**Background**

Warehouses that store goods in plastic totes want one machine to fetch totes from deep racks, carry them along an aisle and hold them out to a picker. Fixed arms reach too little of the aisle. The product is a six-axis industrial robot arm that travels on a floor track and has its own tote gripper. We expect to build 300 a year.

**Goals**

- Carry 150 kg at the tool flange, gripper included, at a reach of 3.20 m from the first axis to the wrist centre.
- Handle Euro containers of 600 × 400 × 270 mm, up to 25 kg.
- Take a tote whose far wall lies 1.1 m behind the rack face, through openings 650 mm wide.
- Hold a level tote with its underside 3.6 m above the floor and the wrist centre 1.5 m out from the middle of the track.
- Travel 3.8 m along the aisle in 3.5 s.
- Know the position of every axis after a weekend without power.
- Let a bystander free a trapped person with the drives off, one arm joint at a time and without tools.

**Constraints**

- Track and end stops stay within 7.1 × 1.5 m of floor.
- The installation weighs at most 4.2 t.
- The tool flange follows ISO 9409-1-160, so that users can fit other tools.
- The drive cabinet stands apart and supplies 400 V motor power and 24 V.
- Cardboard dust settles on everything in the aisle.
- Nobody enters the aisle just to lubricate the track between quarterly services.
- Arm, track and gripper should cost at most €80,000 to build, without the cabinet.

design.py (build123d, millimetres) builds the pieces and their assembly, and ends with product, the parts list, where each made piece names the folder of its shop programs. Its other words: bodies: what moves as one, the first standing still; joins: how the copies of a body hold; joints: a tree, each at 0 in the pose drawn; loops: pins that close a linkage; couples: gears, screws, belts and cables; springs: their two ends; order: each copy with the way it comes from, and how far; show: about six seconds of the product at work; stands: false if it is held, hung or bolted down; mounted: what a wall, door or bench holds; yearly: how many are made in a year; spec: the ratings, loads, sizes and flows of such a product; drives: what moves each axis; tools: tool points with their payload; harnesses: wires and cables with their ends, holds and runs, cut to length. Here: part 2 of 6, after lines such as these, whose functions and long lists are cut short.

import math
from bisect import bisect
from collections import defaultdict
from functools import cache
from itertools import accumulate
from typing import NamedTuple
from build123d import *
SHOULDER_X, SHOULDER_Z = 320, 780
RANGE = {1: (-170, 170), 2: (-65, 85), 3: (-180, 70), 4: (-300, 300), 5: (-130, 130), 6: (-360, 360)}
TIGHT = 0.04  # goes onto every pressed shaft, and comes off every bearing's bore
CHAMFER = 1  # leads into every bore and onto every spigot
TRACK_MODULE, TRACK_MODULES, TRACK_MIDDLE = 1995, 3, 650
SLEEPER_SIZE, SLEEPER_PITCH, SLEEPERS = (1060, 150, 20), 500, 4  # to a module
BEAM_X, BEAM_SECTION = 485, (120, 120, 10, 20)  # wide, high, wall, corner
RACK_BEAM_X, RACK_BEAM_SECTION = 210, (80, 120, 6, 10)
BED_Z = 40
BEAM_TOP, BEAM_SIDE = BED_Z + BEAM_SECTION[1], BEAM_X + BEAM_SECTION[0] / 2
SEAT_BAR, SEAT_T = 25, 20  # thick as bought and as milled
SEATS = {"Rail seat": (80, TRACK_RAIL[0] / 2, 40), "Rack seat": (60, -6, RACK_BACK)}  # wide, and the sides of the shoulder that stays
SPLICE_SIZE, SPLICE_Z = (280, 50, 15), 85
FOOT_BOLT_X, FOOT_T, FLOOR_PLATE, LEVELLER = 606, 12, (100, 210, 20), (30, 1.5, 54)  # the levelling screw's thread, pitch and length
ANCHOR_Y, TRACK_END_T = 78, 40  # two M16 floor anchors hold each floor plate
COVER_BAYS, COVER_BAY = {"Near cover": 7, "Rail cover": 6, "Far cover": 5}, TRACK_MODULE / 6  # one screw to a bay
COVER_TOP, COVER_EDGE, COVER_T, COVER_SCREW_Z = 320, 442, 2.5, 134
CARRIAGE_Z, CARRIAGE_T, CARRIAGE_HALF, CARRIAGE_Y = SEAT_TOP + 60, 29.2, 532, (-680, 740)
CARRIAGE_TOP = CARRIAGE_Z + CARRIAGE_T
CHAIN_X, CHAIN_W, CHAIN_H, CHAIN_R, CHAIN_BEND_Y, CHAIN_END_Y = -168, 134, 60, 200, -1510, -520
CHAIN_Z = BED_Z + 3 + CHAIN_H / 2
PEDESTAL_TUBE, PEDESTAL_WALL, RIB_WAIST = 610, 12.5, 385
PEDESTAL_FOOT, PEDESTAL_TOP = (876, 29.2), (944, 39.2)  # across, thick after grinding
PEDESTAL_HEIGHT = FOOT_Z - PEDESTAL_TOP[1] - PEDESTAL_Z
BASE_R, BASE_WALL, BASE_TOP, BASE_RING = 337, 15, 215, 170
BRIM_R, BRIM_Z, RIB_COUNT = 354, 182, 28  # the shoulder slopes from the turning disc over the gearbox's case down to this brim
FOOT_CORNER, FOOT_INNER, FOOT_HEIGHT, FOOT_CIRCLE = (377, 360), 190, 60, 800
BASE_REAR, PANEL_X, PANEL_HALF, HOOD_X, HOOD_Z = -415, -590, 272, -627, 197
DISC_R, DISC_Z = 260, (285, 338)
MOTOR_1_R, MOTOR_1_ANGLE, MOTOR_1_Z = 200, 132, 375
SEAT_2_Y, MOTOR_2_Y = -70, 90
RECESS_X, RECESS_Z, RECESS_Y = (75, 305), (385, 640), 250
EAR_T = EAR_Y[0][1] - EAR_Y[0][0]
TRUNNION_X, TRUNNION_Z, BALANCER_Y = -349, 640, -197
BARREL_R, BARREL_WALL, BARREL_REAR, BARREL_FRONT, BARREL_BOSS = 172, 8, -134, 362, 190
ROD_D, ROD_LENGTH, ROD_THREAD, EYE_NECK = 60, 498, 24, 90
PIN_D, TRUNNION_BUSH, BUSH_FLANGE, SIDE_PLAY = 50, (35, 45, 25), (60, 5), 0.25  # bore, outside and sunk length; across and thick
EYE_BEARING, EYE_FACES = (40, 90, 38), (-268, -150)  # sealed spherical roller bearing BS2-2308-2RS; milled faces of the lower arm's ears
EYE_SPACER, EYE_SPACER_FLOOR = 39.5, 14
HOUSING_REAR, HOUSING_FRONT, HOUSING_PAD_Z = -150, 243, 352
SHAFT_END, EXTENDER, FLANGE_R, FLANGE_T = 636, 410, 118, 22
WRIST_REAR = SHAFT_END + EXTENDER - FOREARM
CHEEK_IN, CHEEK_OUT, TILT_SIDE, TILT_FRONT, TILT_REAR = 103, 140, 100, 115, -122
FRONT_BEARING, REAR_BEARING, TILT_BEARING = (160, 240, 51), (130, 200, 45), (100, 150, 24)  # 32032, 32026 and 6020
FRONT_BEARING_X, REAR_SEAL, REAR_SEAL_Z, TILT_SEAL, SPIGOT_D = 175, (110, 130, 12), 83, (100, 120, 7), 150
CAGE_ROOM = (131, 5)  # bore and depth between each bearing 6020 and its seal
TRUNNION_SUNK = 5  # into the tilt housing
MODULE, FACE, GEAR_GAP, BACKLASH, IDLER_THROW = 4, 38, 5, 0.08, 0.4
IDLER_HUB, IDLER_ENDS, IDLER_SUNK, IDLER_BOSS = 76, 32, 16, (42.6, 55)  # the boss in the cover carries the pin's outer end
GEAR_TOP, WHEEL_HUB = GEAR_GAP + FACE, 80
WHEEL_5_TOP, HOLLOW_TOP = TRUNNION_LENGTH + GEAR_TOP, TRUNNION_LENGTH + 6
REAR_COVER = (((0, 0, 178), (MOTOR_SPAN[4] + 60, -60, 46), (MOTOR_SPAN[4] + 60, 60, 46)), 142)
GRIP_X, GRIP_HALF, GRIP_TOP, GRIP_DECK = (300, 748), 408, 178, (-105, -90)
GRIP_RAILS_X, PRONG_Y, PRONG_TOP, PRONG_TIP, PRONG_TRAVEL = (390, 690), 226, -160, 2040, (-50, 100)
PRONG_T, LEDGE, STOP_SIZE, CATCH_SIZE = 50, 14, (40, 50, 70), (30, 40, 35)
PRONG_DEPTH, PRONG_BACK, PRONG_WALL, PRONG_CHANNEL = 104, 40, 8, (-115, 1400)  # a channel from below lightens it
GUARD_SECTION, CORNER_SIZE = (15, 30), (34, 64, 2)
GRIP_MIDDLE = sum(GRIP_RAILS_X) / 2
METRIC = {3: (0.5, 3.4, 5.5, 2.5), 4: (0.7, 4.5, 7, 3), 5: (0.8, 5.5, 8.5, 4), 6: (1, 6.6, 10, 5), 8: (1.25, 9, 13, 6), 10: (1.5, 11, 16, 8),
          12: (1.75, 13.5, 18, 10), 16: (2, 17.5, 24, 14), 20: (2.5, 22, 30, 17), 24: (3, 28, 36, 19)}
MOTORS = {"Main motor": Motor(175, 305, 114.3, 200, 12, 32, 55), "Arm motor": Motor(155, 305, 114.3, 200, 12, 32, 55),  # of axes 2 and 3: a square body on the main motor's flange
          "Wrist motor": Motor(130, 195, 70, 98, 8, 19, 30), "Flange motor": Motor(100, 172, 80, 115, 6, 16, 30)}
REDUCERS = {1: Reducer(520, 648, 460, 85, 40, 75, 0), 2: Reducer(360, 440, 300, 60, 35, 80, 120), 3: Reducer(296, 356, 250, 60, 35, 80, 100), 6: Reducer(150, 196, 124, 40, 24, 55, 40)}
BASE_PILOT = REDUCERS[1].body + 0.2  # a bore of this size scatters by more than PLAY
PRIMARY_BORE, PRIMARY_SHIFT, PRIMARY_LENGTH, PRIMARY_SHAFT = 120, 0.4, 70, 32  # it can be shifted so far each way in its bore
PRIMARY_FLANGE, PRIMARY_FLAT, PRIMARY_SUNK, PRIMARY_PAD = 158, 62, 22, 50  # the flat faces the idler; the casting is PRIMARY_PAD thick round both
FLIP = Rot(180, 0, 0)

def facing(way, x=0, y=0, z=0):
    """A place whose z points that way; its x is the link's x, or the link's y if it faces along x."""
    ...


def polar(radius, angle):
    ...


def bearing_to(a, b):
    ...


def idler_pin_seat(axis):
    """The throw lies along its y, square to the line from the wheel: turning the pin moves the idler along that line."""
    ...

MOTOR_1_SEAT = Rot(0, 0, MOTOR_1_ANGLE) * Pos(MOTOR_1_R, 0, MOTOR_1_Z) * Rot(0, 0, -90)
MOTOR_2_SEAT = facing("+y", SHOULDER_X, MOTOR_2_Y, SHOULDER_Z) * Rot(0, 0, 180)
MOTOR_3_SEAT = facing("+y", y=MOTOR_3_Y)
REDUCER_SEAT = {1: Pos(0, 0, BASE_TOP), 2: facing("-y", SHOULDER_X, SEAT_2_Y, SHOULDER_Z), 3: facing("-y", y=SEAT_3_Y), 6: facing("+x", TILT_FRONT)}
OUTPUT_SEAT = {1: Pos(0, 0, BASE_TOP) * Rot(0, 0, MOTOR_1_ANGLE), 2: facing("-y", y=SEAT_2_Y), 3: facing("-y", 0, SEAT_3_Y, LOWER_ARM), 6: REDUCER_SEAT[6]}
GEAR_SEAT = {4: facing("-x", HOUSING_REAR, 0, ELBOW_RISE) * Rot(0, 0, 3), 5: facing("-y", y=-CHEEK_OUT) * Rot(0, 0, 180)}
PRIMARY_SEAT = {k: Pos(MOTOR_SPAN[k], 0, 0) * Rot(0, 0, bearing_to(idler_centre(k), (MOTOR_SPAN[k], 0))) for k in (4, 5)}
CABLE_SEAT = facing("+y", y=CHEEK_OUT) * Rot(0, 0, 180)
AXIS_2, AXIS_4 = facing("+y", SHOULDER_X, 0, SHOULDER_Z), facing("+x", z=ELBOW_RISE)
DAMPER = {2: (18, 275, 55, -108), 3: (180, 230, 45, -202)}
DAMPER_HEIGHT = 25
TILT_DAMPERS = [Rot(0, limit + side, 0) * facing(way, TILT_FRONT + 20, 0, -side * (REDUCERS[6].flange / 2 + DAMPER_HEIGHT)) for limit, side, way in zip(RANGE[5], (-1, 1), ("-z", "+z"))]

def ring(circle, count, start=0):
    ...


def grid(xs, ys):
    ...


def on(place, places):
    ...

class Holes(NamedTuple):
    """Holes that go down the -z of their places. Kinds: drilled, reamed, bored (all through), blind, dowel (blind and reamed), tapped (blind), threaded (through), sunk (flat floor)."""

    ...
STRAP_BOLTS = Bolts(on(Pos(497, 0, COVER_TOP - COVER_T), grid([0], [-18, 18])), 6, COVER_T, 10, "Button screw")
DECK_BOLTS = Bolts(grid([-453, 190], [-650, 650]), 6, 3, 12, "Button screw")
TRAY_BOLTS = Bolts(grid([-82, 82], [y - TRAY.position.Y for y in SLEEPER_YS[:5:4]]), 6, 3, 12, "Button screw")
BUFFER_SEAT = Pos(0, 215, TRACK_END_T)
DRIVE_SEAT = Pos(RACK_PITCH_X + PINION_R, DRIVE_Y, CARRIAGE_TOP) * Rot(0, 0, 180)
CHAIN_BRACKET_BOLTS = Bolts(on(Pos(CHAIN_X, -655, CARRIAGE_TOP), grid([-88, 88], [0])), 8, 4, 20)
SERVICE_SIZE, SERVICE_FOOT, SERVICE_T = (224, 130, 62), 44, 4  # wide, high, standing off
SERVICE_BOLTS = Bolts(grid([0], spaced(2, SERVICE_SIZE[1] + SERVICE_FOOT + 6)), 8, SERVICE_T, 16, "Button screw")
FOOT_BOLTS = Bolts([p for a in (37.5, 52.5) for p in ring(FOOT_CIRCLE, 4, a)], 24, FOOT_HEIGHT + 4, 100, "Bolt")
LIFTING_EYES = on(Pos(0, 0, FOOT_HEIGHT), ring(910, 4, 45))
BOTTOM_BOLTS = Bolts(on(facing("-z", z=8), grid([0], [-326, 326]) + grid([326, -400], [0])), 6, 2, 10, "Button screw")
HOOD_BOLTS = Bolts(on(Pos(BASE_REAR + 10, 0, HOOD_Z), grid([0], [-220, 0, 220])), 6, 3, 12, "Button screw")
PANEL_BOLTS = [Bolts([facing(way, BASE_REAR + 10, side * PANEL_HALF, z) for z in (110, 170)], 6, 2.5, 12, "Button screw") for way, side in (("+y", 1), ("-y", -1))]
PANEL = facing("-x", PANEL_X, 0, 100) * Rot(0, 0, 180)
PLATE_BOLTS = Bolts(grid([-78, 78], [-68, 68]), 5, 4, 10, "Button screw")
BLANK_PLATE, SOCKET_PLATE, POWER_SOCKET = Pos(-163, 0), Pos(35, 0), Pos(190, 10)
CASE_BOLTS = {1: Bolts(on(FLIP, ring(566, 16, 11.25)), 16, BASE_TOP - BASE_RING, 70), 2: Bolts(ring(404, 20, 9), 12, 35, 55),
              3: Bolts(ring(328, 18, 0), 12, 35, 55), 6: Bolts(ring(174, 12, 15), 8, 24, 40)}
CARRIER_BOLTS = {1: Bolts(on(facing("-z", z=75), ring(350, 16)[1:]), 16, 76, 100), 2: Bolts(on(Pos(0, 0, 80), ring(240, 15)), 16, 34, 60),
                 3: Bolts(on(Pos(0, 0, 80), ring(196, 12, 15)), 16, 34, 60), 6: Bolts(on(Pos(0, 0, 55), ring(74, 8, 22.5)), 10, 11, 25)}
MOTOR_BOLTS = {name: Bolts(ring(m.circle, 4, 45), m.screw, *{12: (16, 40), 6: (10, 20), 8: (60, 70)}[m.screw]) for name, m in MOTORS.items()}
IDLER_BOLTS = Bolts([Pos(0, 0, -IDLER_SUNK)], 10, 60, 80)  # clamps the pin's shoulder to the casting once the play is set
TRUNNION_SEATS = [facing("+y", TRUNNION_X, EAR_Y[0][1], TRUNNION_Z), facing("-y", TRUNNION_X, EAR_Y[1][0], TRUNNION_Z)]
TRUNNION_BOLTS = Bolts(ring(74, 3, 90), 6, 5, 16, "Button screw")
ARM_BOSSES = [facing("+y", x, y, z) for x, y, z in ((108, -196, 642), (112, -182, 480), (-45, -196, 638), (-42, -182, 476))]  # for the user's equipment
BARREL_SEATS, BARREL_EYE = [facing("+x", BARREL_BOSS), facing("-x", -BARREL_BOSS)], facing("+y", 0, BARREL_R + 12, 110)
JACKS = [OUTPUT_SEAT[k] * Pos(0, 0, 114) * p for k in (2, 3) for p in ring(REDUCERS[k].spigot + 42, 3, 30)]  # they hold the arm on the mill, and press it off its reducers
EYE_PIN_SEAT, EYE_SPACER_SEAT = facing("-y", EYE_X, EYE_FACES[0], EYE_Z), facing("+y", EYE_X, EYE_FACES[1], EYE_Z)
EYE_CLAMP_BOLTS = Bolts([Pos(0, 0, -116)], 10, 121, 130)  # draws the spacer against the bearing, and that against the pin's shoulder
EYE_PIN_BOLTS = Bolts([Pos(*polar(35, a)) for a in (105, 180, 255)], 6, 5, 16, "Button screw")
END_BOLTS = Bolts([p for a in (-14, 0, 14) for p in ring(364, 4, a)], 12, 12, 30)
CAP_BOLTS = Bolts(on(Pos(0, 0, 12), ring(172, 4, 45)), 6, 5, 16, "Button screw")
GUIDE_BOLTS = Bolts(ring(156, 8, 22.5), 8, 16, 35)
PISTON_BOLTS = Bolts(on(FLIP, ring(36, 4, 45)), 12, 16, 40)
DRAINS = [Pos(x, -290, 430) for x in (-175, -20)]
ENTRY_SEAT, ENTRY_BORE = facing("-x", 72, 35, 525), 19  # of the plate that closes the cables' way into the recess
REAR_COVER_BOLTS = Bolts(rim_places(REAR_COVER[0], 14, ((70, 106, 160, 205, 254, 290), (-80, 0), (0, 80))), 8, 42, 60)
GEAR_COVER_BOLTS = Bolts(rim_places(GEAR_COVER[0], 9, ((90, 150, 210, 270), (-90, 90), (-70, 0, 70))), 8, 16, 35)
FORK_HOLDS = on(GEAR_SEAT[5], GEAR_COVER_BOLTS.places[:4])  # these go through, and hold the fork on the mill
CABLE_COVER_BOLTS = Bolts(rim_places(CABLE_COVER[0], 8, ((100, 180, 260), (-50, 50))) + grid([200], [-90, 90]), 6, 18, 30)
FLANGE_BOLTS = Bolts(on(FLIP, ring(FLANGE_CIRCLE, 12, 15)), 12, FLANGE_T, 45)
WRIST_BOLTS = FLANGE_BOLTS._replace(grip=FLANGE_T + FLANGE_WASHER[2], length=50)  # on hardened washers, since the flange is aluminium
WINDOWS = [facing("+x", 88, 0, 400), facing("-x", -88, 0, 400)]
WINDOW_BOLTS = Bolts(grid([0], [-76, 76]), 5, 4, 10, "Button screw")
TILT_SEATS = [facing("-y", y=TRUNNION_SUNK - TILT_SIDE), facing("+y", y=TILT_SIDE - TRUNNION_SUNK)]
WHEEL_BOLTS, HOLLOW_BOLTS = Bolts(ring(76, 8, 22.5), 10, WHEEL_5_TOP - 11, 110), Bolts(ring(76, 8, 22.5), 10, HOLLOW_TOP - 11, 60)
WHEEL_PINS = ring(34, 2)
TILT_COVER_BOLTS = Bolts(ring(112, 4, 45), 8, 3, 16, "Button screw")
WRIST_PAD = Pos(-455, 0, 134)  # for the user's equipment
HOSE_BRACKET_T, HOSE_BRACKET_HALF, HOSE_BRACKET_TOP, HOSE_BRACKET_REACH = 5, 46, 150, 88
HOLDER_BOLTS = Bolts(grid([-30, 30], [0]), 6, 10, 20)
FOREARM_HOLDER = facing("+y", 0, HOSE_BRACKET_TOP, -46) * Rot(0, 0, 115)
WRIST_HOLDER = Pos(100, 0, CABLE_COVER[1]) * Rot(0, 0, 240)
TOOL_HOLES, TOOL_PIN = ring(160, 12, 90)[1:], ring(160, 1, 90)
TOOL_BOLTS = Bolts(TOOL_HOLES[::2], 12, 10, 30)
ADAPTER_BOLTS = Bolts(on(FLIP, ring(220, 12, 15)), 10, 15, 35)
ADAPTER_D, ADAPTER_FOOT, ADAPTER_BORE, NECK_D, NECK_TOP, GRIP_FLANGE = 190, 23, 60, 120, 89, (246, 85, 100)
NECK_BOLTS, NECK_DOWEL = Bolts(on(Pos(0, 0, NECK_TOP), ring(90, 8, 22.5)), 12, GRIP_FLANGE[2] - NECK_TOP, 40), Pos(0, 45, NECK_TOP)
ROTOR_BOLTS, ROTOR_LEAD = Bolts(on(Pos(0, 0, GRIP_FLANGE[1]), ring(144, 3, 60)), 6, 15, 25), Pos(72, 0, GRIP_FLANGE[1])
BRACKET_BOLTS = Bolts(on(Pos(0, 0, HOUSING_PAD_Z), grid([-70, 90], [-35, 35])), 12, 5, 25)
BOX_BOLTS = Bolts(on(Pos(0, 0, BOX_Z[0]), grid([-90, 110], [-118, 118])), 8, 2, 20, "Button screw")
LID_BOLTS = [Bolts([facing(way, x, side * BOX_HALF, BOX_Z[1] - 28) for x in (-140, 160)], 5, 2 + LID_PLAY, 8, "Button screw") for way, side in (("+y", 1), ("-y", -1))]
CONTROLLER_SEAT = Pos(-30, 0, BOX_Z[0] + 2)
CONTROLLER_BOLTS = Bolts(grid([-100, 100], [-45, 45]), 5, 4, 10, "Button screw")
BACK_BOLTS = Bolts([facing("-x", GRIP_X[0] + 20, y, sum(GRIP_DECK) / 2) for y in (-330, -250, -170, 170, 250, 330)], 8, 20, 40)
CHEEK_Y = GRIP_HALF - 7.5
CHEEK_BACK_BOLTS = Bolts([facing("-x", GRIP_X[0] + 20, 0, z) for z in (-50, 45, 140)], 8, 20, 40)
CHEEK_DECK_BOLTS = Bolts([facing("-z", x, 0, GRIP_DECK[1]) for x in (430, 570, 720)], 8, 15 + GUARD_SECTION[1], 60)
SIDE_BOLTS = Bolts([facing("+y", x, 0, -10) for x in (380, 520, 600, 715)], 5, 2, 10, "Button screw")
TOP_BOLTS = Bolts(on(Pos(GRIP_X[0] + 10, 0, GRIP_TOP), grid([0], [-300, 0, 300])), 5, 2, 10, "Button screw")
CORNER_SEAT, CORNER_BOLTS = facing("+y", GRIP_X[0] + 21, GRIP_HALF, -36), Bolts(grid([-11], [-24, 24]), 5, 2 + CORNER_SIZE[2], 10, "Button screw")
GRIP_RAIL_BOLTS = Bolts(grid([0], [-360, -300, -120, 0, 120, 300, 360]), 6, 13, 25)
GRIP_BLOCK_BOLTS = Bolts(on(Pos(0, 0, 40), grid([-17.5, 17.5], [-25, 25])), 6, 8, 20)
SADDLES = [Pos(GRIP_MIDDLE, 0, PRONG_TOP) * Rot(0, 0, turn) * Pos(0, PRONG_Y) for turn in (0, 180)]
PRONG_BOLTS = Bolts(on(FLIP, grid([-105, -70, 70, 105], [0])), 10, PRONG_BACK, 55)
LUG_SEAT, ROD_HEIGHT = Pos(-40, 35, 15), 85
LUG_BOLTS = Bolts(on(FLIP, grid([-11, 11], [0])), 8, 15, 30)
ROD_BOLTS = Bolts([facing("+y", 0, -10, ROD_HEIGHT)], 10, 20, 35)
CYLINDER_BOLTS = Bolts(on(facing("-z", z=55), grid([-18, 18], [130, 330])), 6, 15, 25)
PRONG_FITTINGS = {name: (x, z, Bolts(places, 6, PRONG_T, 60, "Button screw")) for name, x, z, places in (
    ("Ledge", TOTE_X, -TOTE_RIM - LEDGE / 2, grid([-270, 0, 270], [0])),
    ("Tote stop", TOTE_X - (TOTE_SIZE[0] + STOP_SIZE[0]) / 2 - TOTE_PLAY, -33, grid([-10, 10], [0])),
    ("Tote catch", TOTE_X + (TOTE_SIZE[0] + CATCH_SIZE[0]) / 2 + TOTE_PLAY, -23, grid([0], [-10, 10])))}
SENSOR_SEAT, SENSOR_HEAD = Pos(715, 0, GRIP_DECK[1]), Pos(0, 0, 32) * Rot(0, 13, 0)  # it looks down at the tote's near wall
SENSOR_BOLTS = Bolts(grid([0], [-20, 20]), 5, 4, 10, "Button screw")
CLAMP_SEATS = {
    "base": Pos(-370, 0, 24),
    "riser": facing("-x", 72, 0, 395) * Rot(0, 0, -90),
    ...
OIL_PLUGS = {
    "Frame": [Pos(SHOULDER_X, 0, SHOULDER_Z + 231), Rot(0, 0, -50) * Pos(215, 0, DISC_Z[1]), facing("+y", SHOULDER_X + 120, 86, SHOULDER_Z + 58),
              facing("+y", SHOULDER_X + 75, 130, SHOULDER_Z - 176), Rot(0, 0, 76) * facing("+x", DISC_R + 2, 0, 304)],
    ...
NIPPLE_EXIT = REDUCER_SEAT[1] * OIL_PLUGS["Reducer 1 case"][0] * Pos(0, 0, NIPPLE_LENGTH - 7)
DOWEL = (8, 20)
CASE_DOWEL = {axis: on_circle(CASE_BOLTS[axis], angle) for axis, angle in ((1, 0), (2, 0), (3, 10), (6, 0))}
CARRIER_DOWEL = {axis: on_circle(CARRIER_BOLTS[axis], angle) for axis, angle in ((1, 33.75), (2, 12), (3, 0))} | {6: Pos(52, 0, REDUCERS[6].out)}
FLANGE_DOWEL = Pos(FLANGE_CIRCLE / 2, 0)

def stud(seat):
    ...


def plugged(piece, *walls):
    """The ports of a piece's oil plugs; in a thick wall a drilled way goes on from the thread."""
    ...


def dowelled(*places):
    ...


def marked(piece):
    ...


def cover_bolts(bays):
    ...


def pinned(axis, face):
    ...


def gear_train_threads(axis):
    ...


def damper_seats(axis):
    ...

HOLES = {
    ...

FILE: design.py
    "Lower arm": [CARRIER_BOLTS[k].clear().at(OUTPUT_SEAT[k]) for k in (2, 3)] + [Holes(JACKS, 8, 34, "threaded"), Holes(JACKS + [p * facing("-z", z=-34) for p in JACKS], 18, 6, "blind")]
    + [Holes([EYE_PIN_SEAT], PIN_D, 42, "bored"), Holes([EYE_SPACER_SEAT], PIN_D, 20, "bored"), EYE_PIN_BOLTS.tapped().at(EYE_PIN_SEAT),
       Holes(damper_seats(2) + damper_seats(3), 8, 18, "tapped"), Holes([CLAMP_SEATS[s] * Pos(0, 0, -45) * FLIP for s in ("arm low", "arm high")], 8, 45, "threaded"),
       Holes(ARM_BOSSES, 12, 20, "tapped"), dowelled(*(OUTPUT_SEAT[k] * CARRIER_DOWEL[k] * FLIP for k in (2, 3))), marked("Lower arm")],
    "Balancer housing": [END_BOLTS.threaded(32).at(facing("-z", z=BARREL_REAR)), GUIDE_BOLTS.threaded(36).at(Pos(0, 0, BARREL_FRONT)),
                         Holes(BARREL_SEATS, TRUNNION_BUSH[1], 34, "reamed"), GUIDE_BOLTS.relieved().at(Pos(0, 0, BARREL_FRONT)), Holes([BARREL_EYE], 12, 21, "threaded")],
    "Balancer end": [END_BOLTS.clear(), CAP_BOLTS.threaded(12), Holes([Pos(0, -120, 12)], 8, 12)],
    "Balancer cap": [CAP_BOLTS.clear().at(Pos(0, 0, -12))],
    "Rod guide": [GUIDE_BOLTS.clear()],
    "Piston": [PISTON_BOLTS.clear()],
    "Pull rod": [PISTON_BOLTS.tapped()],
    "Rod eye": [Holes([facing("-x", -EYE_NECK)], ROD_THREAD, 32, "tapped", 2), Holes([facing("-x", -EYE_NECK)], ROD_THREAD + 1, 4, "blind")],
    "Trunnion pin": [TRUNNION_BOLTS.clear()],
    "Eye pin": [EYE_PIN_BOLTS.clear(), EYE_CLAMP_BOLTS.clear()],
    "Eye spacer": [Holes([Pos(0, 0, EYE_SPACER)], 10, EYE_SPACER_FLOOR, "threaded")],
    "Arm housing": [CASE_BOLTS[3].tapped().at(REDUCER_SEAT[3]), MOTOR_BOLTS["Main motor"].threaded(24).at(MOTOR_3_SEAT), Holes(on(GEAR_SEAT[4], REAR_COVER_BOLTS.places[2:6] + REAR_COVER_BOLTS.places[9:]), 8, 32, "threaded"),
                    Holes(on(GEAR_SEAT[4], REAR_COVER_BOLTS.places[:2] + REAR_COVER_BOLTS.places[6:9]), 8, 23, "tapped"),
                    MOTOR_BOLTS["Main motor"].relieved().at(MOTOR_3_SEAT), *gear_train_threads(4),
                    BRACKET_BOLTS.tapped(), stud("elbow"), stud("nose"), stud("belly"), *plugged("Arm housing", 26, 76), pinned(4, GEAR_SEAT[4]), dowelled(REDUCER_SEAT[3] * CASE_DOWEL[3]), marked("Arm housing")],
    "Rear cover": [REAR_COVER_BOLTS.sunk(REAR_COVER[1]), Holes([p * FLIP for p in REAR_COVER_BOLTS.places], METRIC[8][1], REAR_COVER_BOLTS.grip + 2), *plugged("Rear cover", 10, 10), pinned(4, FLIP)],
    "Forearm shaft": [FLANGE_BOLTS.clear().at(Pos(0, 0, SHAFT_END)), *(WINDOW_BOLTS.tapped().at(w) for w in WINDOWS), dowelled(Pos(0, 0, SHAFT_END) * FLANGE_DOWEL), marked("Forearm shaft")],
    "Extender": [FLANGE_BOLTS.threaded(FLANGE_T + 2), FLANGE_BOLTS.clear().at(Pos(0, 0, EXTENDER)), dowelled(FLANGE_DOWEL * FLIP, Pos(0, 0, EXTENDER) * FLANGE_DOWEL)],
    "Wrist fork": [Holes(FORK_HOLDS, 8, CHEEK_OUT - CHEEK_IN, "threaded"), Holes(FORK_HOLDS, 15, 6, "blind"), GEAR_COVER_BOLTS._replace(places=GEAR_COVER_BOLTS.places[4:]).tapped().at(GEAR_SEAT[5]),
                   WRIST_BOLTS.tapped().at(facing("+x", WRIST_REAR)), CABLE_COVER_BOLTS.tapped().at(CABLE_SEAT),
                   *gear_train_threads(5), Holes(on(WRIST_PAD, grid([-40, 40], [-28, 28])), 8, 14, "tapped"),
                   Holes([CLAMP_SEATS["neck"]], 8, 13, "tapped"), stud("cheek"), pinned(5, GEAR_SEAT[5]), Holes(TILT_DAMPERS, 8, 18, "tapped"),
                   dowelled(facing("+x", WRIST_REAR) * FLANGE_DOWEL * FLIP), marked("Wrist fork")],
    "Gear cover": [GEAR_COVER_BOLTS.clear(), *plugged("Gear cover", 10, 10), pinned(5, FLIP)],
    "Cable cover": [CABLE_COVER_BOLTS.clear(), HOLDER_BOLTS.threaded(10).at(WRIST_HOLDER)],
    "Hose bracket": [HOLDER_BOLTS.threaded(HOSE_BRACKET_T).at(FOREARM_HOLDER)],
    "Wheel 5": [WHEEL_BOLTS.clear(WHEEL_5_TOP), WHEEL_BOLTS.sunk(WHEEL_5_TOP), Holes(on(Pos(0, 0, WHEEL_5_TOP), ring(160, 4)), 10, FACE, "threaded"),
                Holes(on(FLIP, WHEEL_PINS), 16, 17, "dowel"), Holes(on(Pos(0, 0, WHEEL_5_TOP), ring(160, 8, 22.5)), 36, FACE)],
    "Wheel 4": [Holes(on(Pos(0, 0, GEAR_TOP), ring(214, 12, 15)), 30, FACE)],
    "Idler 5": [Holes(on(Pos(0, 0, GEAR_TOP), ring(114, 8)), 25, FACE)],
    "Idler pin": [IDLER_BOLTS.clear(IDLER_SUNK + IDLER_BOSS[1]), IDLER_BOLTS.sunk(IDLER_SUNK + IDLER_BOSS[1])],
    "Hollow trunnion": [HOLLOW_BOLTS.clear(HOLLOW_TOP), HOLLOW_BOLTS.sunk(HOLLOW_TOP), stud("trunnion")],
    "Tilt housing": [CASE_BOLTS[6].tapped().at(REDUCER_SEAT[6]), *(WHEEL_BOLTS.threaded(38).at(s) for s in TILT_SEATS), TILT_COVER_BOLTS.threaded(14).at(facing("-x", TILT_REAR)),
                     *(WHEEL_BOLTS.relieved().at(s) for s in TILT_SEATS), Holes(on(TILT_SEATS[0], WHEEL_PINS), 16, 16, "dowel"), dowelled(REDUCER_SEAT[6] * CASE_DOWEL[6]), marked("Tilt housing")],
    "Tool disc": [CARRIER_BOLTS[6].clear(22).at(Pos(0, 0, -55)), CARRIER_BOLTS[6].sunk(22).at(Pos(0, 0, -55)), Holes(on(Pos(0, 0, 30), TOOL_HOLES), 12, 22, "threaded"), Holes(on(Pos(0, 0, 30), TOOL_PIN), 12, 12, "dowel"),
                  dowelled(Pos(0, 0, -55) * CARRIER_DOWEL[6] * FLIP), marked("Tool disc")],
    "Tool adapter": [TOOL_BOLTS.clear(ADAPTER_FOOT), TOOL_BOLTS.sunk(ADAPTER_FOOT), NECK_BOLTS.tapped(), dowelled(NECK_DOWEL), Holes([p * FLIP for p in TOOL_PIN], 12, 14, "dowel")],
    "Gripper flange": [NECK_BOLTS.clear(), ROTOR_BOLTS.clear(), Holes([ROTOR_LEAD * Pos(0, 0, ROTOR_BOLTS.grip)], 18, ROTOR_BOLTS.grip), ADAPTER_BOLTS.clear().at(Pos(0, 0, GRIP_FLANGE[2])),
                       Holes([NECK_DOWEL * Pos(0, 0, NECK_BOLTS.grip)], DOWEL[0] + 0.1, NECK_BOLTS.grip, "reamed")],
    "Box bracket": [Holes(BOX_BOLTS.places, 9, 5)],
    "Box body": [CONTROLLER_BOLTS.clinched(2).at(CONTROLLER_SEAT), *(b.clinched(2) for b in LID_BOLTS)],
    "Box lid": [b.clear() for b in LID_BOLTS],
    "Gripper back": [ADAPTER_BOLTS.threaded(20).at(facing("+x", GRIP_X[0])), BACK_BOLTS.clear(), *(CHEEK_BACK_BOLTS.clear().at(Pos(0, y)) for y in (-CHEEK_Y, CHEEK_Y)), TOP_BOLTS.tapped(),
                     CORNER_BOLTS.tapped().at(CORNER_SEAT)],
    "Gripper deck": [BACK_BOLTS.tapped(), *(CHEEK_DECK_BOLTS.clear(15).at(Pos(0, y)) for y in (-CHEEK_Y, CHEEK_Y)), *(GRIP_RAIL_BOLTS.threaded(15).at(facing("-z", x, 0, GRIP_DECK[0])) for x in GRIP_RAILS_X),
                     *(CYLINDER_BOLTS.clear().at(s * LUG_SEAT) for s in SADDLES), SENSOR_BOLTS.threaded(15).at(SENSOR_SEAT), Holes([CLAMP_SEATS["gripper"]], 8, 15, "threaded")],
    "Gripper cheek": [CHEEK_BACK_BOLTS.tapped(), CHEEK_DECK_BOLTS.tapped(), SIDE_BOLTS.threaded(15).at(Pos(0, 7.5))],
    "Rail guard": [CHEEK_DECK_BOLTS.clear()._replace(depth=GUARD_SECTION[1])],
    "Saddle": [PRONG_BOLTS.threaded(15), LUG_BOLTS.clear().at(LUG_SEAT), *(row.at(facing("-z", x - GRIP_MIDDLE, 0, 55)) for row in (GRIP_BLOCK_BOLTS.clear(15), GRIP_BLOCK_BOLTS.sunk(15)) for x in GRIP_RAILS_X)],
    "Prong": [Holes([p * FLIP for p in PRONG_BOLTS.places], METRIC[PRONG_BOLTS.d][1], PRONG_BACK), *(bolts.clear().at(facing("+y", x - GRIP_MIDDLE, -PRONG_T / 2, z)) for x, z, bolts in PRONG_FITTINGS.values())],
    "Ledge": [PRONG_FITTINGS["Ledge"][2].threaded(LEDGE)],
    **{name: [PRONG_FITTINGS[name][2].tapped()] for name in ("Tote stop", "Tote catch")},
    "Drive lug": [LUG_BOLTS.tapped(), ROD_BOLTS.clear()],
}

# Mouths of the milled bores, each with a lead-in chamfer: place and diameter
PRIMARY_MOUTH = {axis: (GEAR_SEAT[axis] * PRIMARY_SEAT[axis] * Pos(0, 0, -PRIMARY_SUNK), PRIMARY_BORE) for axis in (4, 5)}
IDLER_MOUTH = {axis: (idler_pin_seat(axis) * facing("-z", z=IDLER_BOSS[0]), IDLER_ENDS) for axis in (4, 5)}

MOUTHS = {
    "Base": [(REDUCER_SEAT[1], BASE_PILOT)],
    "Frame": [(facing("-z", z=DISC_Z[0]), REDUCERS[1].carrier), (REDUCER_SEAT[2], REDUCERS[2].body), *((seat, MOTORS["Main motor"].pilot) for seat in (MOTOR_1_SEAT, MOTOR_2_SEAT))],
    "Lower arm": [(OUTPUT_SEAT[axis] * facing("-z", z=REDUCERS[axis].out), REDUCERS[axis].spigot) for axis in (2, 3)],
    "Balancer housing": [(Pos(0, 0, BARREL_FRONT), 120)],
    "Rod eye": [(Pos(0, 0, 24), EYE_BEARING[1] - TIGHT)],
    "Arm housing": [(GEAR_SEAT[4], REAR_BEARING[1] - TIGHT), (AXIS_4 * Pos(0, 0, HOUSING_FRONT), FRONT_BEARING[1] - TIGHT), PRIMARY_MOUTH[4],
                    (REDUCER_SEAT[3], REDUCERS[3].body), (MOTOR_3_SEAT, MOTORS["Main motor"].pilot)],
    "Rear cover": [(facing("-z", z=REAR_SEAL_Z), REAR_SEAL[1]), IDLER_MOUTH[4]],
    "Gear cover": [IDLER_MOUTH[5]],
    "Wrist fork": [(facing("-x", WRIST_REAR), SPIGOT_D), PRIMARY_MOUTH[5],
                   *((seat * Pos(0, 0, -depth), d) for seat in (GEAR_SEAT[5], CABLE_SEAT) for depth, d in ((0, TILT_BEARING[1] - TIGHT), (TILT_BEARING[2] + CAGE_ROOM[1], TILT_SEAL[1])))],
    "Tilt housing": [(REDUCER_SEAT[6], REDUCERS[6].body), *((seat * Pos(0, 0, TRUNNION_SUNK), TILT_BEARING[0]) for seat in TILT_SEATS)],
}

# ---------------------------------------------------------------- features

CUT = Mode.SUBTRACT


def outline(corners):
    """A sketch through corners (x, y) or (x, y, radius)."""
    with BuildSketch() as sketch:
        Polygon(*[c[:2] for c in corners], align=None)
        for radius in sorted({c[2] for c in corners if len(c) == 3}):
            vertices = sketch.vertices()
            fillet([min(vertices, key=lambda v: math.dist((v.X, v.Y), c[:2])) for c in corners if c[2:] == (radius,)], radius)
    return sketch.sketch


def oblong(x0, x1, y0, y1, radius=0):
    return outline([(x, y, radius) if radius else (x, y) for x, y in ((x0, y0), (x1, y0), (x1, y1), (x0, y1))])


def wrapped(circles, grow=0):
    """The sketch that a belt round these circles (x, y, radius) encloses, anticlockwise."""
    circles = [(x, y, r + grow) for x, y, r in circles]
    pairs = list(zip(circles, circles[1:] + circles[:1]))
    normals = [bearing_to(a, b) - math.degrees(math.acos((a[2] - b[2]) / math.dist(a[:2], b[:2]))) for a, b in pairs]
    rim = lambda c, angle: Vector(c[:2]) + Vector(polar(c[2], angle))
    with BuildSketch() as sketch:
        with BuildLine():
            for k, (a, b) in enumerate(pairs):
                before, after = normals[k - 1], normals[k]
                ThreePointArc(rim(a, before), rim(a, before + (after - before) % 360 / 2), rim(a, after))
                Line(rim(a, after), rim(b, after))
        make_face()
    return sketch.sketch


def flange_outline(side):
    """A square flange with round corners."""
    return oblong(-side / 2, side / 2, -side / 2, side / 2, 12)


def octagon(flats, radius):
    return outline([(*polar(flats / 2 / math.cos(math.pi / 8), 22.5 + 45 * k), radius) for k in range(8)])


def bevelled(side, corner):
    """A square with its corners cut off."""
    far, near = side / 2, side / 2 - corner
    return outline([(x, y, 4) for x, y in ((far, near), (near, far), (-near, far), (-far, near), (-far, -near), (-near, -far), (near, -far), (far, -near))])


def prism(sketch, low, high, at=Location(), mode=Mode.ADD, draft=0, crown=0, edge=0):
    """Extrudes the sketch from low to high along the z of at; crown rounds the top edge, edge both."""
    with BuildPart() as feature:
        extrude(Pos(0, 0, low) * sketch, high - low, dir=(0, 0, 1), taper=draft)
        levels = feature.faces().sort_by(Axis.Z)
        if crown or edge:
            fillet(levels[-1].edges() + (levels[0].edges() if edge else []), crown or edge)
    add([p * feature.part for p in (at if isinstance(at, list) else [at])], mode=mode)


def side_prism(sketch, y0, y1, at=Location(), **how):
    """Extrudes a sketch in x and z from y0 to y1."""
    prism(sketch, -y1, -y0, at * facing("-y"), **how)


def block(x0, x1, y0, y1, z0, z1, radius=0, **how):
    prism(oblong(x0, x1, y0, y1, radius), z0, z1, **how)


def turned(profile, at=Location(), mode=Mode.ADD):
    """Revolves corners (radius, height) about the z of at, which may be a list of places."""
    with BuildPart() as feature:
        revolve(Plane.XZ * outline(profile), Axis.Z)
    add([p * feature.part for p in (at if isinstance(at, list) else [at])], mode=mode)


def boss(d, low, high, at=Location(), mode=Mode.ADD, bore=0):
    turned([(bore / 2, low), (d / 2, low), (d / 2, high), (bore / 2, high)], at, mode)


def hole_shape(h):
    r = h.d / 2
    floor = [(0, -h.depth)]
    if h.kind == "tapped":
        core, deep = r - h.pitch / 2, h.depth + 2 * h.pitch
        floor = [(core, -h.depth), (core, -deep), (0, -deep - 0.6 * core)]
    if h.kind in ("blind", "dowel"):
        floor = [(0, -h.depth - 0.6 * r)]
    with BuildPart() as feature:
        revolve(Plane.XZ * outline([(0, 0), (r, 0), (r, -h.depth), *floor]), Axis.Z)
    return feature.part


def drill(*rows):
    if rows:
        add([place * shape for h, shape in zip(rows, map(hole_shape, rows)) for place in h.places], mode=CUT)


def blend(part, radius):
    """Fillets the creases that the last feature made."""
    fillet(part.edges(Select.NEW), radius)


def folded(line, t, low, high, at=Location(), radius=None):
    """Sheet of thickness t along a middle line with square corners, bent to an inner radius of 1.5 t unless one is given."""
    middle = (radius or 1.5 * t) + t / 2
    points = [Vector(p) for p in line]
    ways = [(b - a).normalized() for a, b in zip(points, points[1:])]
    lefts = [Vector(-w.Y, w.X) * (t / 2) for w in ways]
    sides = []
    for side in (1, -1):
        bends = [(*tuple(p + (a + b) * side)[:2], middle - t * side * u.cross(v).Z / 2) for p, a, b, u, v in zip(points[1:], lefts, lefts[1:], ways, ways[1:])]
        sides.append([tuple(points[0] + lefts[0] * side)[:2], *bends, tuple(points[-1] + lefts[-1] * side)[:2]])
    prism(outline(sides[1] + sides[0][::-1]), low, high, at)


def section(x, y0, y1, z0, z1, above, below, mid):
    """The outline across X at x, widest at height mid; above and below say how full each half is (2: an ellipse)."""
    y, half, edges = (y0 + y1) / 2, (y1 - y0) / 2, []
    for high, power in ((z1 - mid, above), (z0 - mid, below)):
        turns = [k * math.pi / 400 for k in range(401)]
        rise = [abs(math.sin(t)) ** (2 / power) if 0 < k < 400 else 0 for k, t in enumerate(turns)]
        fine = [Vector(x, y + half * math.copysign(abs(math.cos(t)) ** (2 / power), math.cos(t)), mid + high * r) for t, r in zip(turns, rise)]
        run = [0, *accumulate((b - a).length for a, b in zip(fine, fine[1:]))]
        spots = [(bisect(run, s := run[-1] * k / 12) - 1, s) for k in range(1, 12)]
        points = [fine[0], *(fine[i] + (fine[i + 1] - fine[i]) * ((s - run[i]) / (run[i + 1] - run[i])) for i, s in spots), fine[-1]]
        ways = [Vector(0, 0, way * high).normalized() * (run[-1] / 12) for way in (1, -1)]
        edges.append(Edge.make_spline(points, ways, parameters=list(range(13)), scale=False))
    return Wire(edges)


def even(rows, count=14):
    """Rows at even steps, on curves that pass through the given ones and never overshoot them."""
    steps = [b[0] - a[0] for a, b in zip(rows, rows[1:])]
    rates = [[(v - u) / h for u, v in zip(a, b)] for a, b, h in zip(rows, rows[1:], steps)]
    slopes = [rates[0], *([2 * p * q / (p + q) if p * q > 0 else 0 for p, q in zip(a, b)] for a, b in zip(rates, rates[1:])), rates[-1]]
    out = []
    for i in range(count):
        s, k = i * sum(steps) / (count - 1), 0
        while k < len(steps) - 1 and s > steps[k]:
            s, k = s - steps[k], k + 1
        t, h = s / steps[k], steps[k]
        out.append([(1 + 2 * t) * (1 - t) ** 2 * a + t * (1 - t) ** 2 * h * p + t * t * (3 - 2 * t) * b + t * t * (t - 1) * h * q for a, b, p, q in zip(rows[k], rows[k + 1], slopes[k], slopes[k + 1])])
    return out


def lofted(rows, at=Location(), wall=0, mode=Mode.ADD, evenly=True):
    """A smooth body along X through rows of section; with wall, the room inside it."""
    rows = [(x, y0 + wall, y1 - wall, z0 + wall, z1 - wall, *rest) for x, y0, y1, z0, z1, *rest in rows]
    add(Solid.make_loft([at * section(*r) for r in (even(rows) if evenly else rows)]), mode=mode)


def gear_teeth(teeth, low, high):
    """Cuts the blank to involute teeth of 20 degrees, the first on +x."""
    pitch, involute = MODULE * teeth / 2, lambda a: math.tan(a) - a
    base, root, tip = pitch * math.cos(math.radians(20)), pitch - 1.25 * MODULE, pitch + MODULE + 0.6
    half = lambda r: math.degrees((math.pi * MODULE / 2 - BACKLASH) / (2 * pitch) + involute(math.radians(20)) - involute(math.acos(min(base / r, 1))))
    start = max(base, root)
    radii = [start + (tip - start) * (k / 4) ** 1.5 for k in range(5)]
    flanks = [[polar(r, 180 / teeth + side * (180 / teeth - half(r))) for r in [root, *radii]] for side in (-1, 1)]
    with BuildSketch() as gap:
        with BuildLine():
            for flank in flanks:
                Spline(*flank[1:])
                if start > root:
                    Line(*flank[:2])
            ThreePointArc(flanks[0][0], polar(root, 180 / teeth), flanks[1][0])
            Line(flanks[0][-1], flanks[1][-1])
        make_face()
        if start > root:
            fillet(gap.vertices().sort_by_distance((0, 0, 0))[:2], 0.45 * MODULE)
    prism(gap.sketch, low, high, [Rot(0, 0, 360 * k / teeth) for k in range(teeth)], CUT)


UPRIGHT = Location(Plane((0, 0, 0), x_dir=(0, 0, 1), z_dir=(0, 1, 0)))  # rows read z, x0, x1, y0, y1

# ---------------------------------------------------------------- track and pedestal


def make_sleeper():
    length, width, thick = SLEEPER_SIZE
    with BuildPart() as part:
        block(-length / 2, length / 2, -width / 2, width / 2, BED_Z - thick, BED_Z)
        drill(*HOLES["Sleeper"])
    return part.part


def box_beam(name, size):
    wide, high, wall, corner = size
    with BuildPart() as part:
        side_prism(oblong(-wide / 2, wide / 2, BED_Z, BED_Z + high, corner), -TRACK_MODULE / 2, TRACK_MODULE / 2)
        side_prism(oblong(wall - wide / 2, wide / 2 - wall, BED_Z + wall, BED_Z + high - wall, corner - wall), -TRACK_MODULE / 2, TRACK_MODULE / 2, mode=CUT)
        drill(*HOLES[name])
    return part.part


def make_track_beam():
    return box_beam("Track beam", BEAM_SECTION)


def make_rack_beam():
    return box_beam("Rack beam", RACK_BEAM_SECTION)


def seat_bar(name):
    wide, *shoulder = SEATS[name]
    with BuildPart() as part:  # z = 0 is its milled face
        block(-wide / 2, wide / 2, -TRACK_MODULE / 2, TRACK_MODULE / 2, -SEAT_T, 0)
        block(*shoulder, -TRACK_MODULE / 2, TRACK_MODULE / 2, 0, SEAT_BAR - SEAT_T)
        drill(*HOLES[name])
    return part.part


def make_rail_seat():
    return seat_bar("Rail seat")


def make_rack_seat():
    return seat_bar("Rack seat")


def flat_bar(name, length, wide, thick):
    with BuildPart() as part:
        block(-length / 2, length / 2, -wide / 2, wide / 2, *sorted((0, thick)))
        drill(*HOLES[name])
    return part.part


def make_splice_plate():
    return flat_bar("Splice plate", *SPLICE_SIZE)


def make_floor_plate():
    return flat_bar("Floor plate", *FLOOR_PLATE)


def make_track_foot():
    half, reach, high, toe, bend = 48, 96, 85, 46, 20
    with BuildPart() as part:
        folded([(-half, high), (-half, FOOT_T / 2), (half, FOOT_T / 2), (half, high)], FOOT_T, 0, reach, facing("+x"), bend)
        side_prism(outline([(10, high), (reach, toe), (reach, high)]), -70, 70, mode=CUT)
        drill(*HOLES["Track foot"])
    return part.part


def make_track_end():
    with BuildPart() as part:
        block(-BEAM_SECTION[0] / 2, BEAM_SECTION[0] / 2, 0, 290, 0, TRACK_END_T, 15)
        boss(68, -TRACK_END_T, 0, BUFFER_SEAT, CUT)
        drill(*HOLES["Track end"])
    return part.part


def rail_cover(name):
    half, x, z = COVER_BAYS[name] * COVER_BAY / 2, BEAM_SIDE + COVER_T / 2, COVER_TOP - COVER_T / 2
    with BuildPart() as part:
        folded([(x, COVER_SCREW_Z - 8), (x, z), (COVER_EDGE, z)], COVER_T, 1 - half, half - 1, facing("-y"))
        drill(cover_bolts(COVER_BAYS[name]).clear(), *(STRAP_BOLTS.clear().at(Pos(0, y)) for y in (-half, half)))
    return part.part


def make_near_cover():
    return rail_cover("Near cover")


def make_rail_cover():
    return rail_cover("Rail cover")


def make_far_cover():
    return rail_cover("Far cover")


def make_cover_strap():
    with BuildPart() as part:  # under the joint of two covers
        block(472, 522, -32, 32, COVER_TOP - COVER_T - 5, COVER_TOP - COVER_T, 5)
        drill(*HOLES["Cover strap"])
    return part.part


def make_deck_sheet():
    with BuildPart() as part:
        block(-461, 203, -718, 718, 0, 3, 5)
        boss(4, 0, 3, Pos(0, -700), CUT)  # the track's mark
        drill(DECK_BOLTS.clear())
    return part.part


def make_chain_tray():
    with BuildPart() as part:
        folded([(-105, 60), (-105, 1.5), (105, 1.5), (105, 60)], 3, -1240, 1240, facing("-y"))
        drill(TRAY_BOLTS.clear(), *HOLES["Chain tray"])
    return part.part


def make_chain_bracket():
    top = CHAIN_Z + 2 * CHAIN_R - CHAIN_H / 2
    with BuildPart() as part:
        folded([(-675, CARRIAGE_TOP + 2), (-610, CARRIAGE_TOP + 2), (-610, top - 2), (-550, top - 2)], 4, CHAIN_X - 105, CHAIN_X + 105, facing("+x"))
        drill(CHAIN_BRACKET_BOLTS.clear(), *HOLES["Chain bracket"])
    return part.part


def make_carriage_plate():
    with BuildPart() as part:
        side = [(410, CARRIAGE_Y[0], 20), (410, CARRIAGE_Y[0] + 80, 20), (CARRIAGE_HALF, CARRIAGE_Y[0] + 80, 12), (CARRIAGE_HALF, CARRIAGE_Y[1], 12)]  # notched for the buffers' stroke
        prism(outline(side + [(-x, y, r) for x, y, r in side[::-1]]), 0, CARRIAGE_T)
        boss(500, 0, CARRIAGE_T, mode=CUT)
        boss(134, 0, CARRIAGE_T, Pos(0, 0, -CARRIAGE_TOP) * DRIVE_SEAT, CUT)
        drill(*HOLES["Carriage plate"])
    return part.part


def make_pedestal_foot():
    with BuildPart() as part:
        boss(PEDESTAL_FOOT[0], 0, PEDESTAL_FOOT[1], bore=500)
        drill(*HOLES["Pedestal foot"])
    return part.part


def make_pedestal_tube():
    with BuildPart() as part:
        boss(PEDESTAL_TUBE, 0, PEDESTAL_HEIGHT, bore=PEDESTAL_TUBE - 2 * PEDESTAL_WALL)
        drill(*HOLES["Pedestal tube"])
    return part.part


def make_pedestal_rib():
    r, h = PEDESTAL_TUBE / 2, PEDESTAL_HEIGHT
    with BuildPart() as part:
        prism(outline([(r, 20), (r + 20, 0), (425, 0), (425, 20), (RIB_WAIST, h / 2 - 50, 200), (RIB_WAIST, h / 2 + 50, 200), (450, h - 20), (450, h), (r + 20, h), (r, h - 20)]), 0, 15)
        drill(*HOLES["Pedestal rib"])
    return part.part


def make_service_bracket():
    (wide, high, off), t = SERVICE_SIZE, SERVICE_T
    half = [(high / 2, off - t / 2), (high / 2, t / 2), (high / 2 + SERVICE_FOOT, t / 2)]
    with BuildPart() as part:
        folded([(-y, z) for y, z in half[::-1]] + half, t, -wide / 2, wide / 2, facing("+x"))
        drill(SERVICE_BOLTS.clear(), *HOLES["Service bracket"])
    return part.part


def make_pedestal_top():
    with BuildPart() as part:
        boss(PEDESTAL_TOP[0], 0, PEDESTAL_TOP[1], bore=500)
        drill(*HOLES["Pedestal top"])
    return part.part


# ---------------------------------------------------------------- base

QUARTERS = [(1, 1), (-1, 1), (-1, -1), (1, -1)]
SHOULDER_RIBS = [Rot(0, 0, 360 * (k + 0.5) / RIB_COUNT) for k in range(RIB_COUNT)]


def foot_outline(sx, sy):
    x, y = FOOT_CORNER
    return outline([(sx * 270, sy * FOOT_INNER), (sx * x, sy * FOOT_INNER, 25), (sx * x, sy * y, 50), (sx * FOOT_INNER, sy * y, 25), (sx * FOOT_INNER, sy * 270)][:: sx * sy])


def base_casting(stock=0):
    pilot, inner, seat = BASE_PILOT / 2 - stock, BASE_R - BASE_WALL, REDUCERS[1].flange / 2
    with BuildPart() as part:
        turned([(0, 8), (BASE_R, 8), (BASE_R, 128, 20), (BRIM_R, BRIM_Z - 16, 8), (BRIM_R, BRIM_Z, 12), (seat, BASE_TOP - 1), (seat, BASE_TOP + stock), (0, BASE_TOP + stock)])
        turned([(0, 152), (12, 156), (17, 200, 10), (0, 208)], [turn * Pos(BRIM_R - 11, 0) for turn in SHOULDER_RIBS])  # stiffening knuckles round the shoulder
        for sx, sy in QUARTERS:
            prism(foot_outline(sx, sy), -stock, FOOT_HEIGHT - 6, crown=7)
            blend(part, 5)
        for angle in (31, 59, 121, 149, 211, 239, 301, 329):
            side_prism(outline([(325, 40), (398, 40), (398, 56), (325, 150)]), -6, 6, Rot(0, 0, angle))
        boss(48, 30, FOOT_HEIGHT + stock, FOOT_BOLTS.places)
        boss(44, -20, 0, LIFTING_EYES)
        boss(34, -22, 0, NIPPLE_EXIT)
        prism(oblong(-185, 185, 8, 193, 14), BASE_REAR + 10, -250, facing("+x"))  # cable tunnel
        prism(oblong(-PANEL_HALF, PANEL_HALF, 8, HOOD_Z, 8), BASE_REAR, BASE_REAR + 20, facing("+x"))
        prism(outline([(-75, 180), (75, 180), (75, 196), (26, 240, 20), (26, 284, 6), (-26, 284, 6), (-26, 240, 20), (-75, 196)]), -388, -seat - 4, facing("+x"))  # axis 1 stop, buttressed on the tunnel
        side_prism(outline([(-389, 200), (-360, 285), (-389, 285)]), -80, 80, mode=CUT)
        turned([(0, -5), (inner, -5), (inner, BASE_RING + 6, 8), (300, BASE_RING + 6), (300, BASE_RING - stock), (pilot, BASE_RING - stock), (pilot, 230), (0, 230)], mode=CUT)
        prism(oblong(-165, 165, 24, 160, 14), BASE_REAR - 1, -262, facing("+x"), CUT)
        boss(22, 8, 45, grid([0], [-326, 326]) + [Pos(326, 0)])
    return part.part


def machined(casting, name):
    with BuildPart() as part:
        add(casting)
        if name in MOUTHS:
            add([place * FLIP * Solid.make_cone(d / 2 + CHAMFER, d / 2 - CHAMFER, 2 * CHAMFER) for place, d in MOUTHS[name]], mode=CUT)
        drill(*HOLES[name])
    return part.part


def make_base():
    return machined(base_casting(), "Base")


def make_bottom_cover():
    with BuildPart() as part:
        boss(646, 6, 8)
        block(-10, 10, -80, 80, 6, 8, at=[Rot(0, 0, a) * Pos(329, 0) for a in (45, 135, 225, 315)], mode=CUT)
        block(-412, 338, -25, 25, 6, 8, 8)
        block(-25, 25, -338, 338, 6, 8, 8)
        drill(BOTTOM_BOLTS.clear())
    return part.part


def make_connector_panel():
    x, y = PANEL_X + 1.25, PANEL_HALF + 1.25
    with BuildPart() as part:
        folded([(BASE_REAR + 20, y), (x, y), (x, -y), (BASE_REAR + 20, -y)], 2.5, 5, HOOD_Z)
        for plate in (BLANK_PLATE, SOCKET_PLATE):
            block(-68, 68, -60, 60, -5, 5, 6, at=PANEL * plate, mode=CUT)
        block(-24, 24, -40, 40, -5, 5, 3, at=PANEL * POWER_SOCKET, mode=CUT)
        drill(*(b.clear() for b in PANEL_BOLTS), *HOLES["Connector panel"])
    return part.part


def make_connector_floor():
    x = PANEL_X + 2.5
    with BuildPart() as part:  # sealant closes the box's seams
        prism(outline([(x, -PANEL_HALF, 4), (BASE_REAR + 2.5, -PANEL_HALF), (BASE_REAR + 2.5, PANEL_HALF), (x, PANEL_HALF, 4)]), 5, 7.5)
    return part.part


def make_connector_hood():
    with BuildPart() as part:
        prism(outline([(HOOD_X, -284, 18), (-450, -284, 30), (-392, -240), (-392, 240), (-450, 284, 30), (HOOD_X, 284, 18)]), HOOD_Z, HOOD_Z + 3)
        drill(HOOD_BOLTS.clear())
    return part.part


def make_blank_plate():
    with BuildPart() as part:
        block(-88, 88, -78, 78, 0, 4, 5)
        drill(PLATE_BOLTS.clear())
    return part.part


def make_socket_plate():
    return machined(make_blank_plate(), "Socket plate")


# ---------------------------------------------------------------- frame

COLUMN = [(325, 82, 245, -105, 115, 4, 4, 20), (430, 78, 315, -80, 124, 4, 4, 25), (540, 85, 420, -64, 124, 4, 4, 28), (650, 108, 488, -60, 120, 4, 4, 28), (780, 142, 498, -56, 112, 4, 4, 28)]
# The cradle is a closed shell that grows from the disc into both ears, and takes the balancer's pull: its outline from the side, its width, and its belly from behind
CRADLE = [(62, 280, 45), (52, 420, 60), (-165, 476, 80), (-310, 592, 45), (-322, 450, 60), (-280, 372, 90), (-130, 280, 45)]
CRADLE_Y, CRADLE_EDGE = (-420, 22), 34
CRADLE_BELLY = [(-150, 322), (-460, 406), (-460, 620), (60, 620), (60, 322)]
# Both ears are one horseshoe round the barrel. Rows from a trunnion down: angle, x0, x1, inner and outer radius, corner
HORSESHOE = [(0, -415, -271, 200, 245, 20), (34, -386, -200, 195, 260, 27), (68, -334, -226, 196, 246, 22)]
# The hub's back swells into the rear stop of axis 2, and runs out into the column
BUTTRESS = [(505, 122, 190, -36, 60, 2, 3, -10), (620, 84, 220, -62, 110, 2.6, 3, -20), (740, 56, 250, -84, 112, 2, 3, -52), (830, 32, 280, -126, 104, 1.7, 5, -84),
            (900, 30, 300, -130, 76, 1.6, 6, -92), (950, 110, 310, -128, 40, 1.8, 6, -92), (985, 230, 320, -120, 0, 2, 6, -92)]
STOP_ROOM = 238  # radius kept free round reducer 2
# The boards' recess flares from its cover into column, hub and disc: y, and the corners (x, z, radius)
CHEEK = [(60, [(84, 326, 20), (250, 328, 100), (410, 650, 70), (96, 690, 70)]), (150, [(74, 332, 24), (304, 342, 105), (352, 638, 64), (74, 676, 60)]),
         (220, [(71, 356, 28), (314, 364, 70), (322, 642, 46), (71, 660, 44)]), (245, [(72, 381, 26), (309, 381, 26), (309, 643, 28), (72, 644, 26)])]
CHEEK_WALL = 14
YOKE_WALL, YOKE_R = 14, BARREL_R + 14  # of the cradle's hollow under the barrel
YOKE_AXIS = Pos(TRUNNION_X, BALANCER_Y, TRUNNION_Z) * Rot(0, 6, 0) * facing("+x")  # the barrel at its lowest
YOKE_WINDOWS = [*DRAINS, Pos(-170, -140, 430)]  # its core comes out here


def stop_lugs(axis, at, seat_y, root, ends=slice(2)):
    """The lugs that the dampers of an axis meet, a degree past each end of its range."""
    angle, radius, half, y = DAMPER[axis]
    sense = 1 if axis == 2 else -1
    for limit, side in zip(RANGE[axis][ends], (-sense, sense)[ends]):
        near, far = sorted((side * (half + DAMPER_HEIGHT), side * (half + DAMPER_HEIGHT + 38)))
        shape = outline([(y - 18, radius - 36), (seat_y + 8, radius - 36), (seat_y + 8, root), (seat_y + 95, root), (seat_y + 15, radius + 24, 20), (y - 18, radius + 24, 8)])
        prism(shape, near, far, at * Rot(0, angle + sense * limit + side, 0) * facing("+x"))


def cradle(wall=0):
    """The cradle's skin; with wall, the room inside it."""
    side, belly = (offset(outline(corners), -wall, mode=Mode.PRIVATE) if wall else outline(corners) for corners in (CRADLE, CRADLE_BELLY))
    with BuildPart() as part:
        side_prism(side, CRADLE_Y[0] + wall, CRADLE_Y[1] - wall, edge=CRADLE_EDGE - wall)
        prism(belly, -400, 100, facing("+x"), Mode.INTERSECT)
        if wall:
            boss(2 * (YOKE_R + wall), -40, 450, YOKE_AXIS, CUT)
            boss(164, 300, 500, mode=CUT)  # the wall round the cables' bore
            block(-400, 100, -500, 100, 490, 620, mode=CUT)  # the ears' roots are solid
            boss(44, -24, 60, YOKE_WINDOWS)
    return part.part


def horseshoe():
    barrel = Pos(0, BALANCER_Y, TRUNNION_Z)
    _, x0, x1, inner, outer, corner = HORSESHOE[0]
    middle = (x0 + x1) / 2
    with BuildPart() as ear:
        sections = [Rot(-90 - angle, 0, -90) * facing("+x") * oblong(*sizes) for angle, *sizes in HORSESHOE]
        loft(sections)
        revolve(sections[-1], Axis.X.reverse(), 90 - HORSESHOE[-1][0])
        revolve(outline([(middle, inner), (middle, outer), (x0, outer, corner), (x0, inner, corner)]), Axis((middle, 0, 0), (0, 1, 0)), 180)
        mirror(about=Plane.XZ)
    return barrel * ear.part


def buttress():
    angle, _, half, _ = DAMPER[2]
    with BuildPart() as part:
        lofted(BUTTRESS, UPRIGHT, evenly=False)
        boss(2 * STOP_ROOM, -200, SEAT_2_Y + 4, AXIS_2, CUT)
        block(-half - DAMPER_HEIGHT, 300, -200, SEAT_2_Y + 4, 0, 400, at=Pos(SHOULDER_X, 0, SHOULDER_Z) * Rot(0, angle + RANGE[2][0] - 1, 0), mode=CUT)  # the damper's way
    return part.part


def cheek(rows, wall=0, mode=Mode.ADD):
    inward = ((1, 1), (-1, 1), (-1, -1), (1, -1))
    loft([facing("-y", y=y) * outline([(x + sx * wall, z + sz * wall, r - wall) for (x, z, r), (sx, sz) in zip(corners, inward)]) for y, corners in rows], mode=mode)


def frame_features(stock):
    """What stands on the disc, the column and the cradle."""
    s, near, high = stock, RECESS_X[0] + 8, RECESS_Z[1] + 20
    with BuildPart() as part:
        side_prism(outline([(-84, 322, 8), (near, 322, 8), (near, high - 26, 8), (230, high - 26, 8), (150, high + 4, 120), (50, high + 4, 50)]), 224, 242, edge=6)  # gusset
        boss(110, -50, -30, MOTOR_1_SEAT)
        block(-88, 88, -88, 10, -45, -30, 12, at=MOTOR_1_SEAT)
        prism(wrapped([(278, 0, 44), (340, 0, 36)]), 300, 372, crown=8)  # nose for the stop pin
        turned([(0, SEAT_2_Y - s), (226, SEAT_2_Y - s), (229, -35, 40), (217, 45, 120), (184, 130, 14), (0, 130)], AXIS_2)
        block(-60, 60, -45, 45, -24, 0, 25, at=OIL_PLUGS["Frame"][0])  # the pad that it is machined on
        stop_lugs(2, Pos(SHOULDER_X, 0, SHOULDER_Z), SEAT_2_Y, 165, slice(1, 2))
        add(horseshoe())
        boss(26, -78, -58, DRAINS)
        boss(94, -EAR_T, s, TRUNNION_SEATS)
        for low in (s, -EAR_T - 20):
            boss(104, low, low + 20, TRUNNION_SEATS, CUT)
        prism(outline([(-215, 15), (-145, 15), (-145, 60), (-185, 90)]), 330, MOTOR_1_Z - 6)  # the cradle's root on the motor's seat
        block(-50, 50, -78, 78, -27, 0, 14, at=ENTRY_SEAT)
        boss(28, -60, 0, OIL_PLUGS["Frame"][3:])
        boss(30, -30, 0, CLAMP_SEATS["shoulder"])
        boss(26, -26, 0, [CLAMP_SEATS["riser"], CLAMP_SEATS["recess"]])
    return part.part
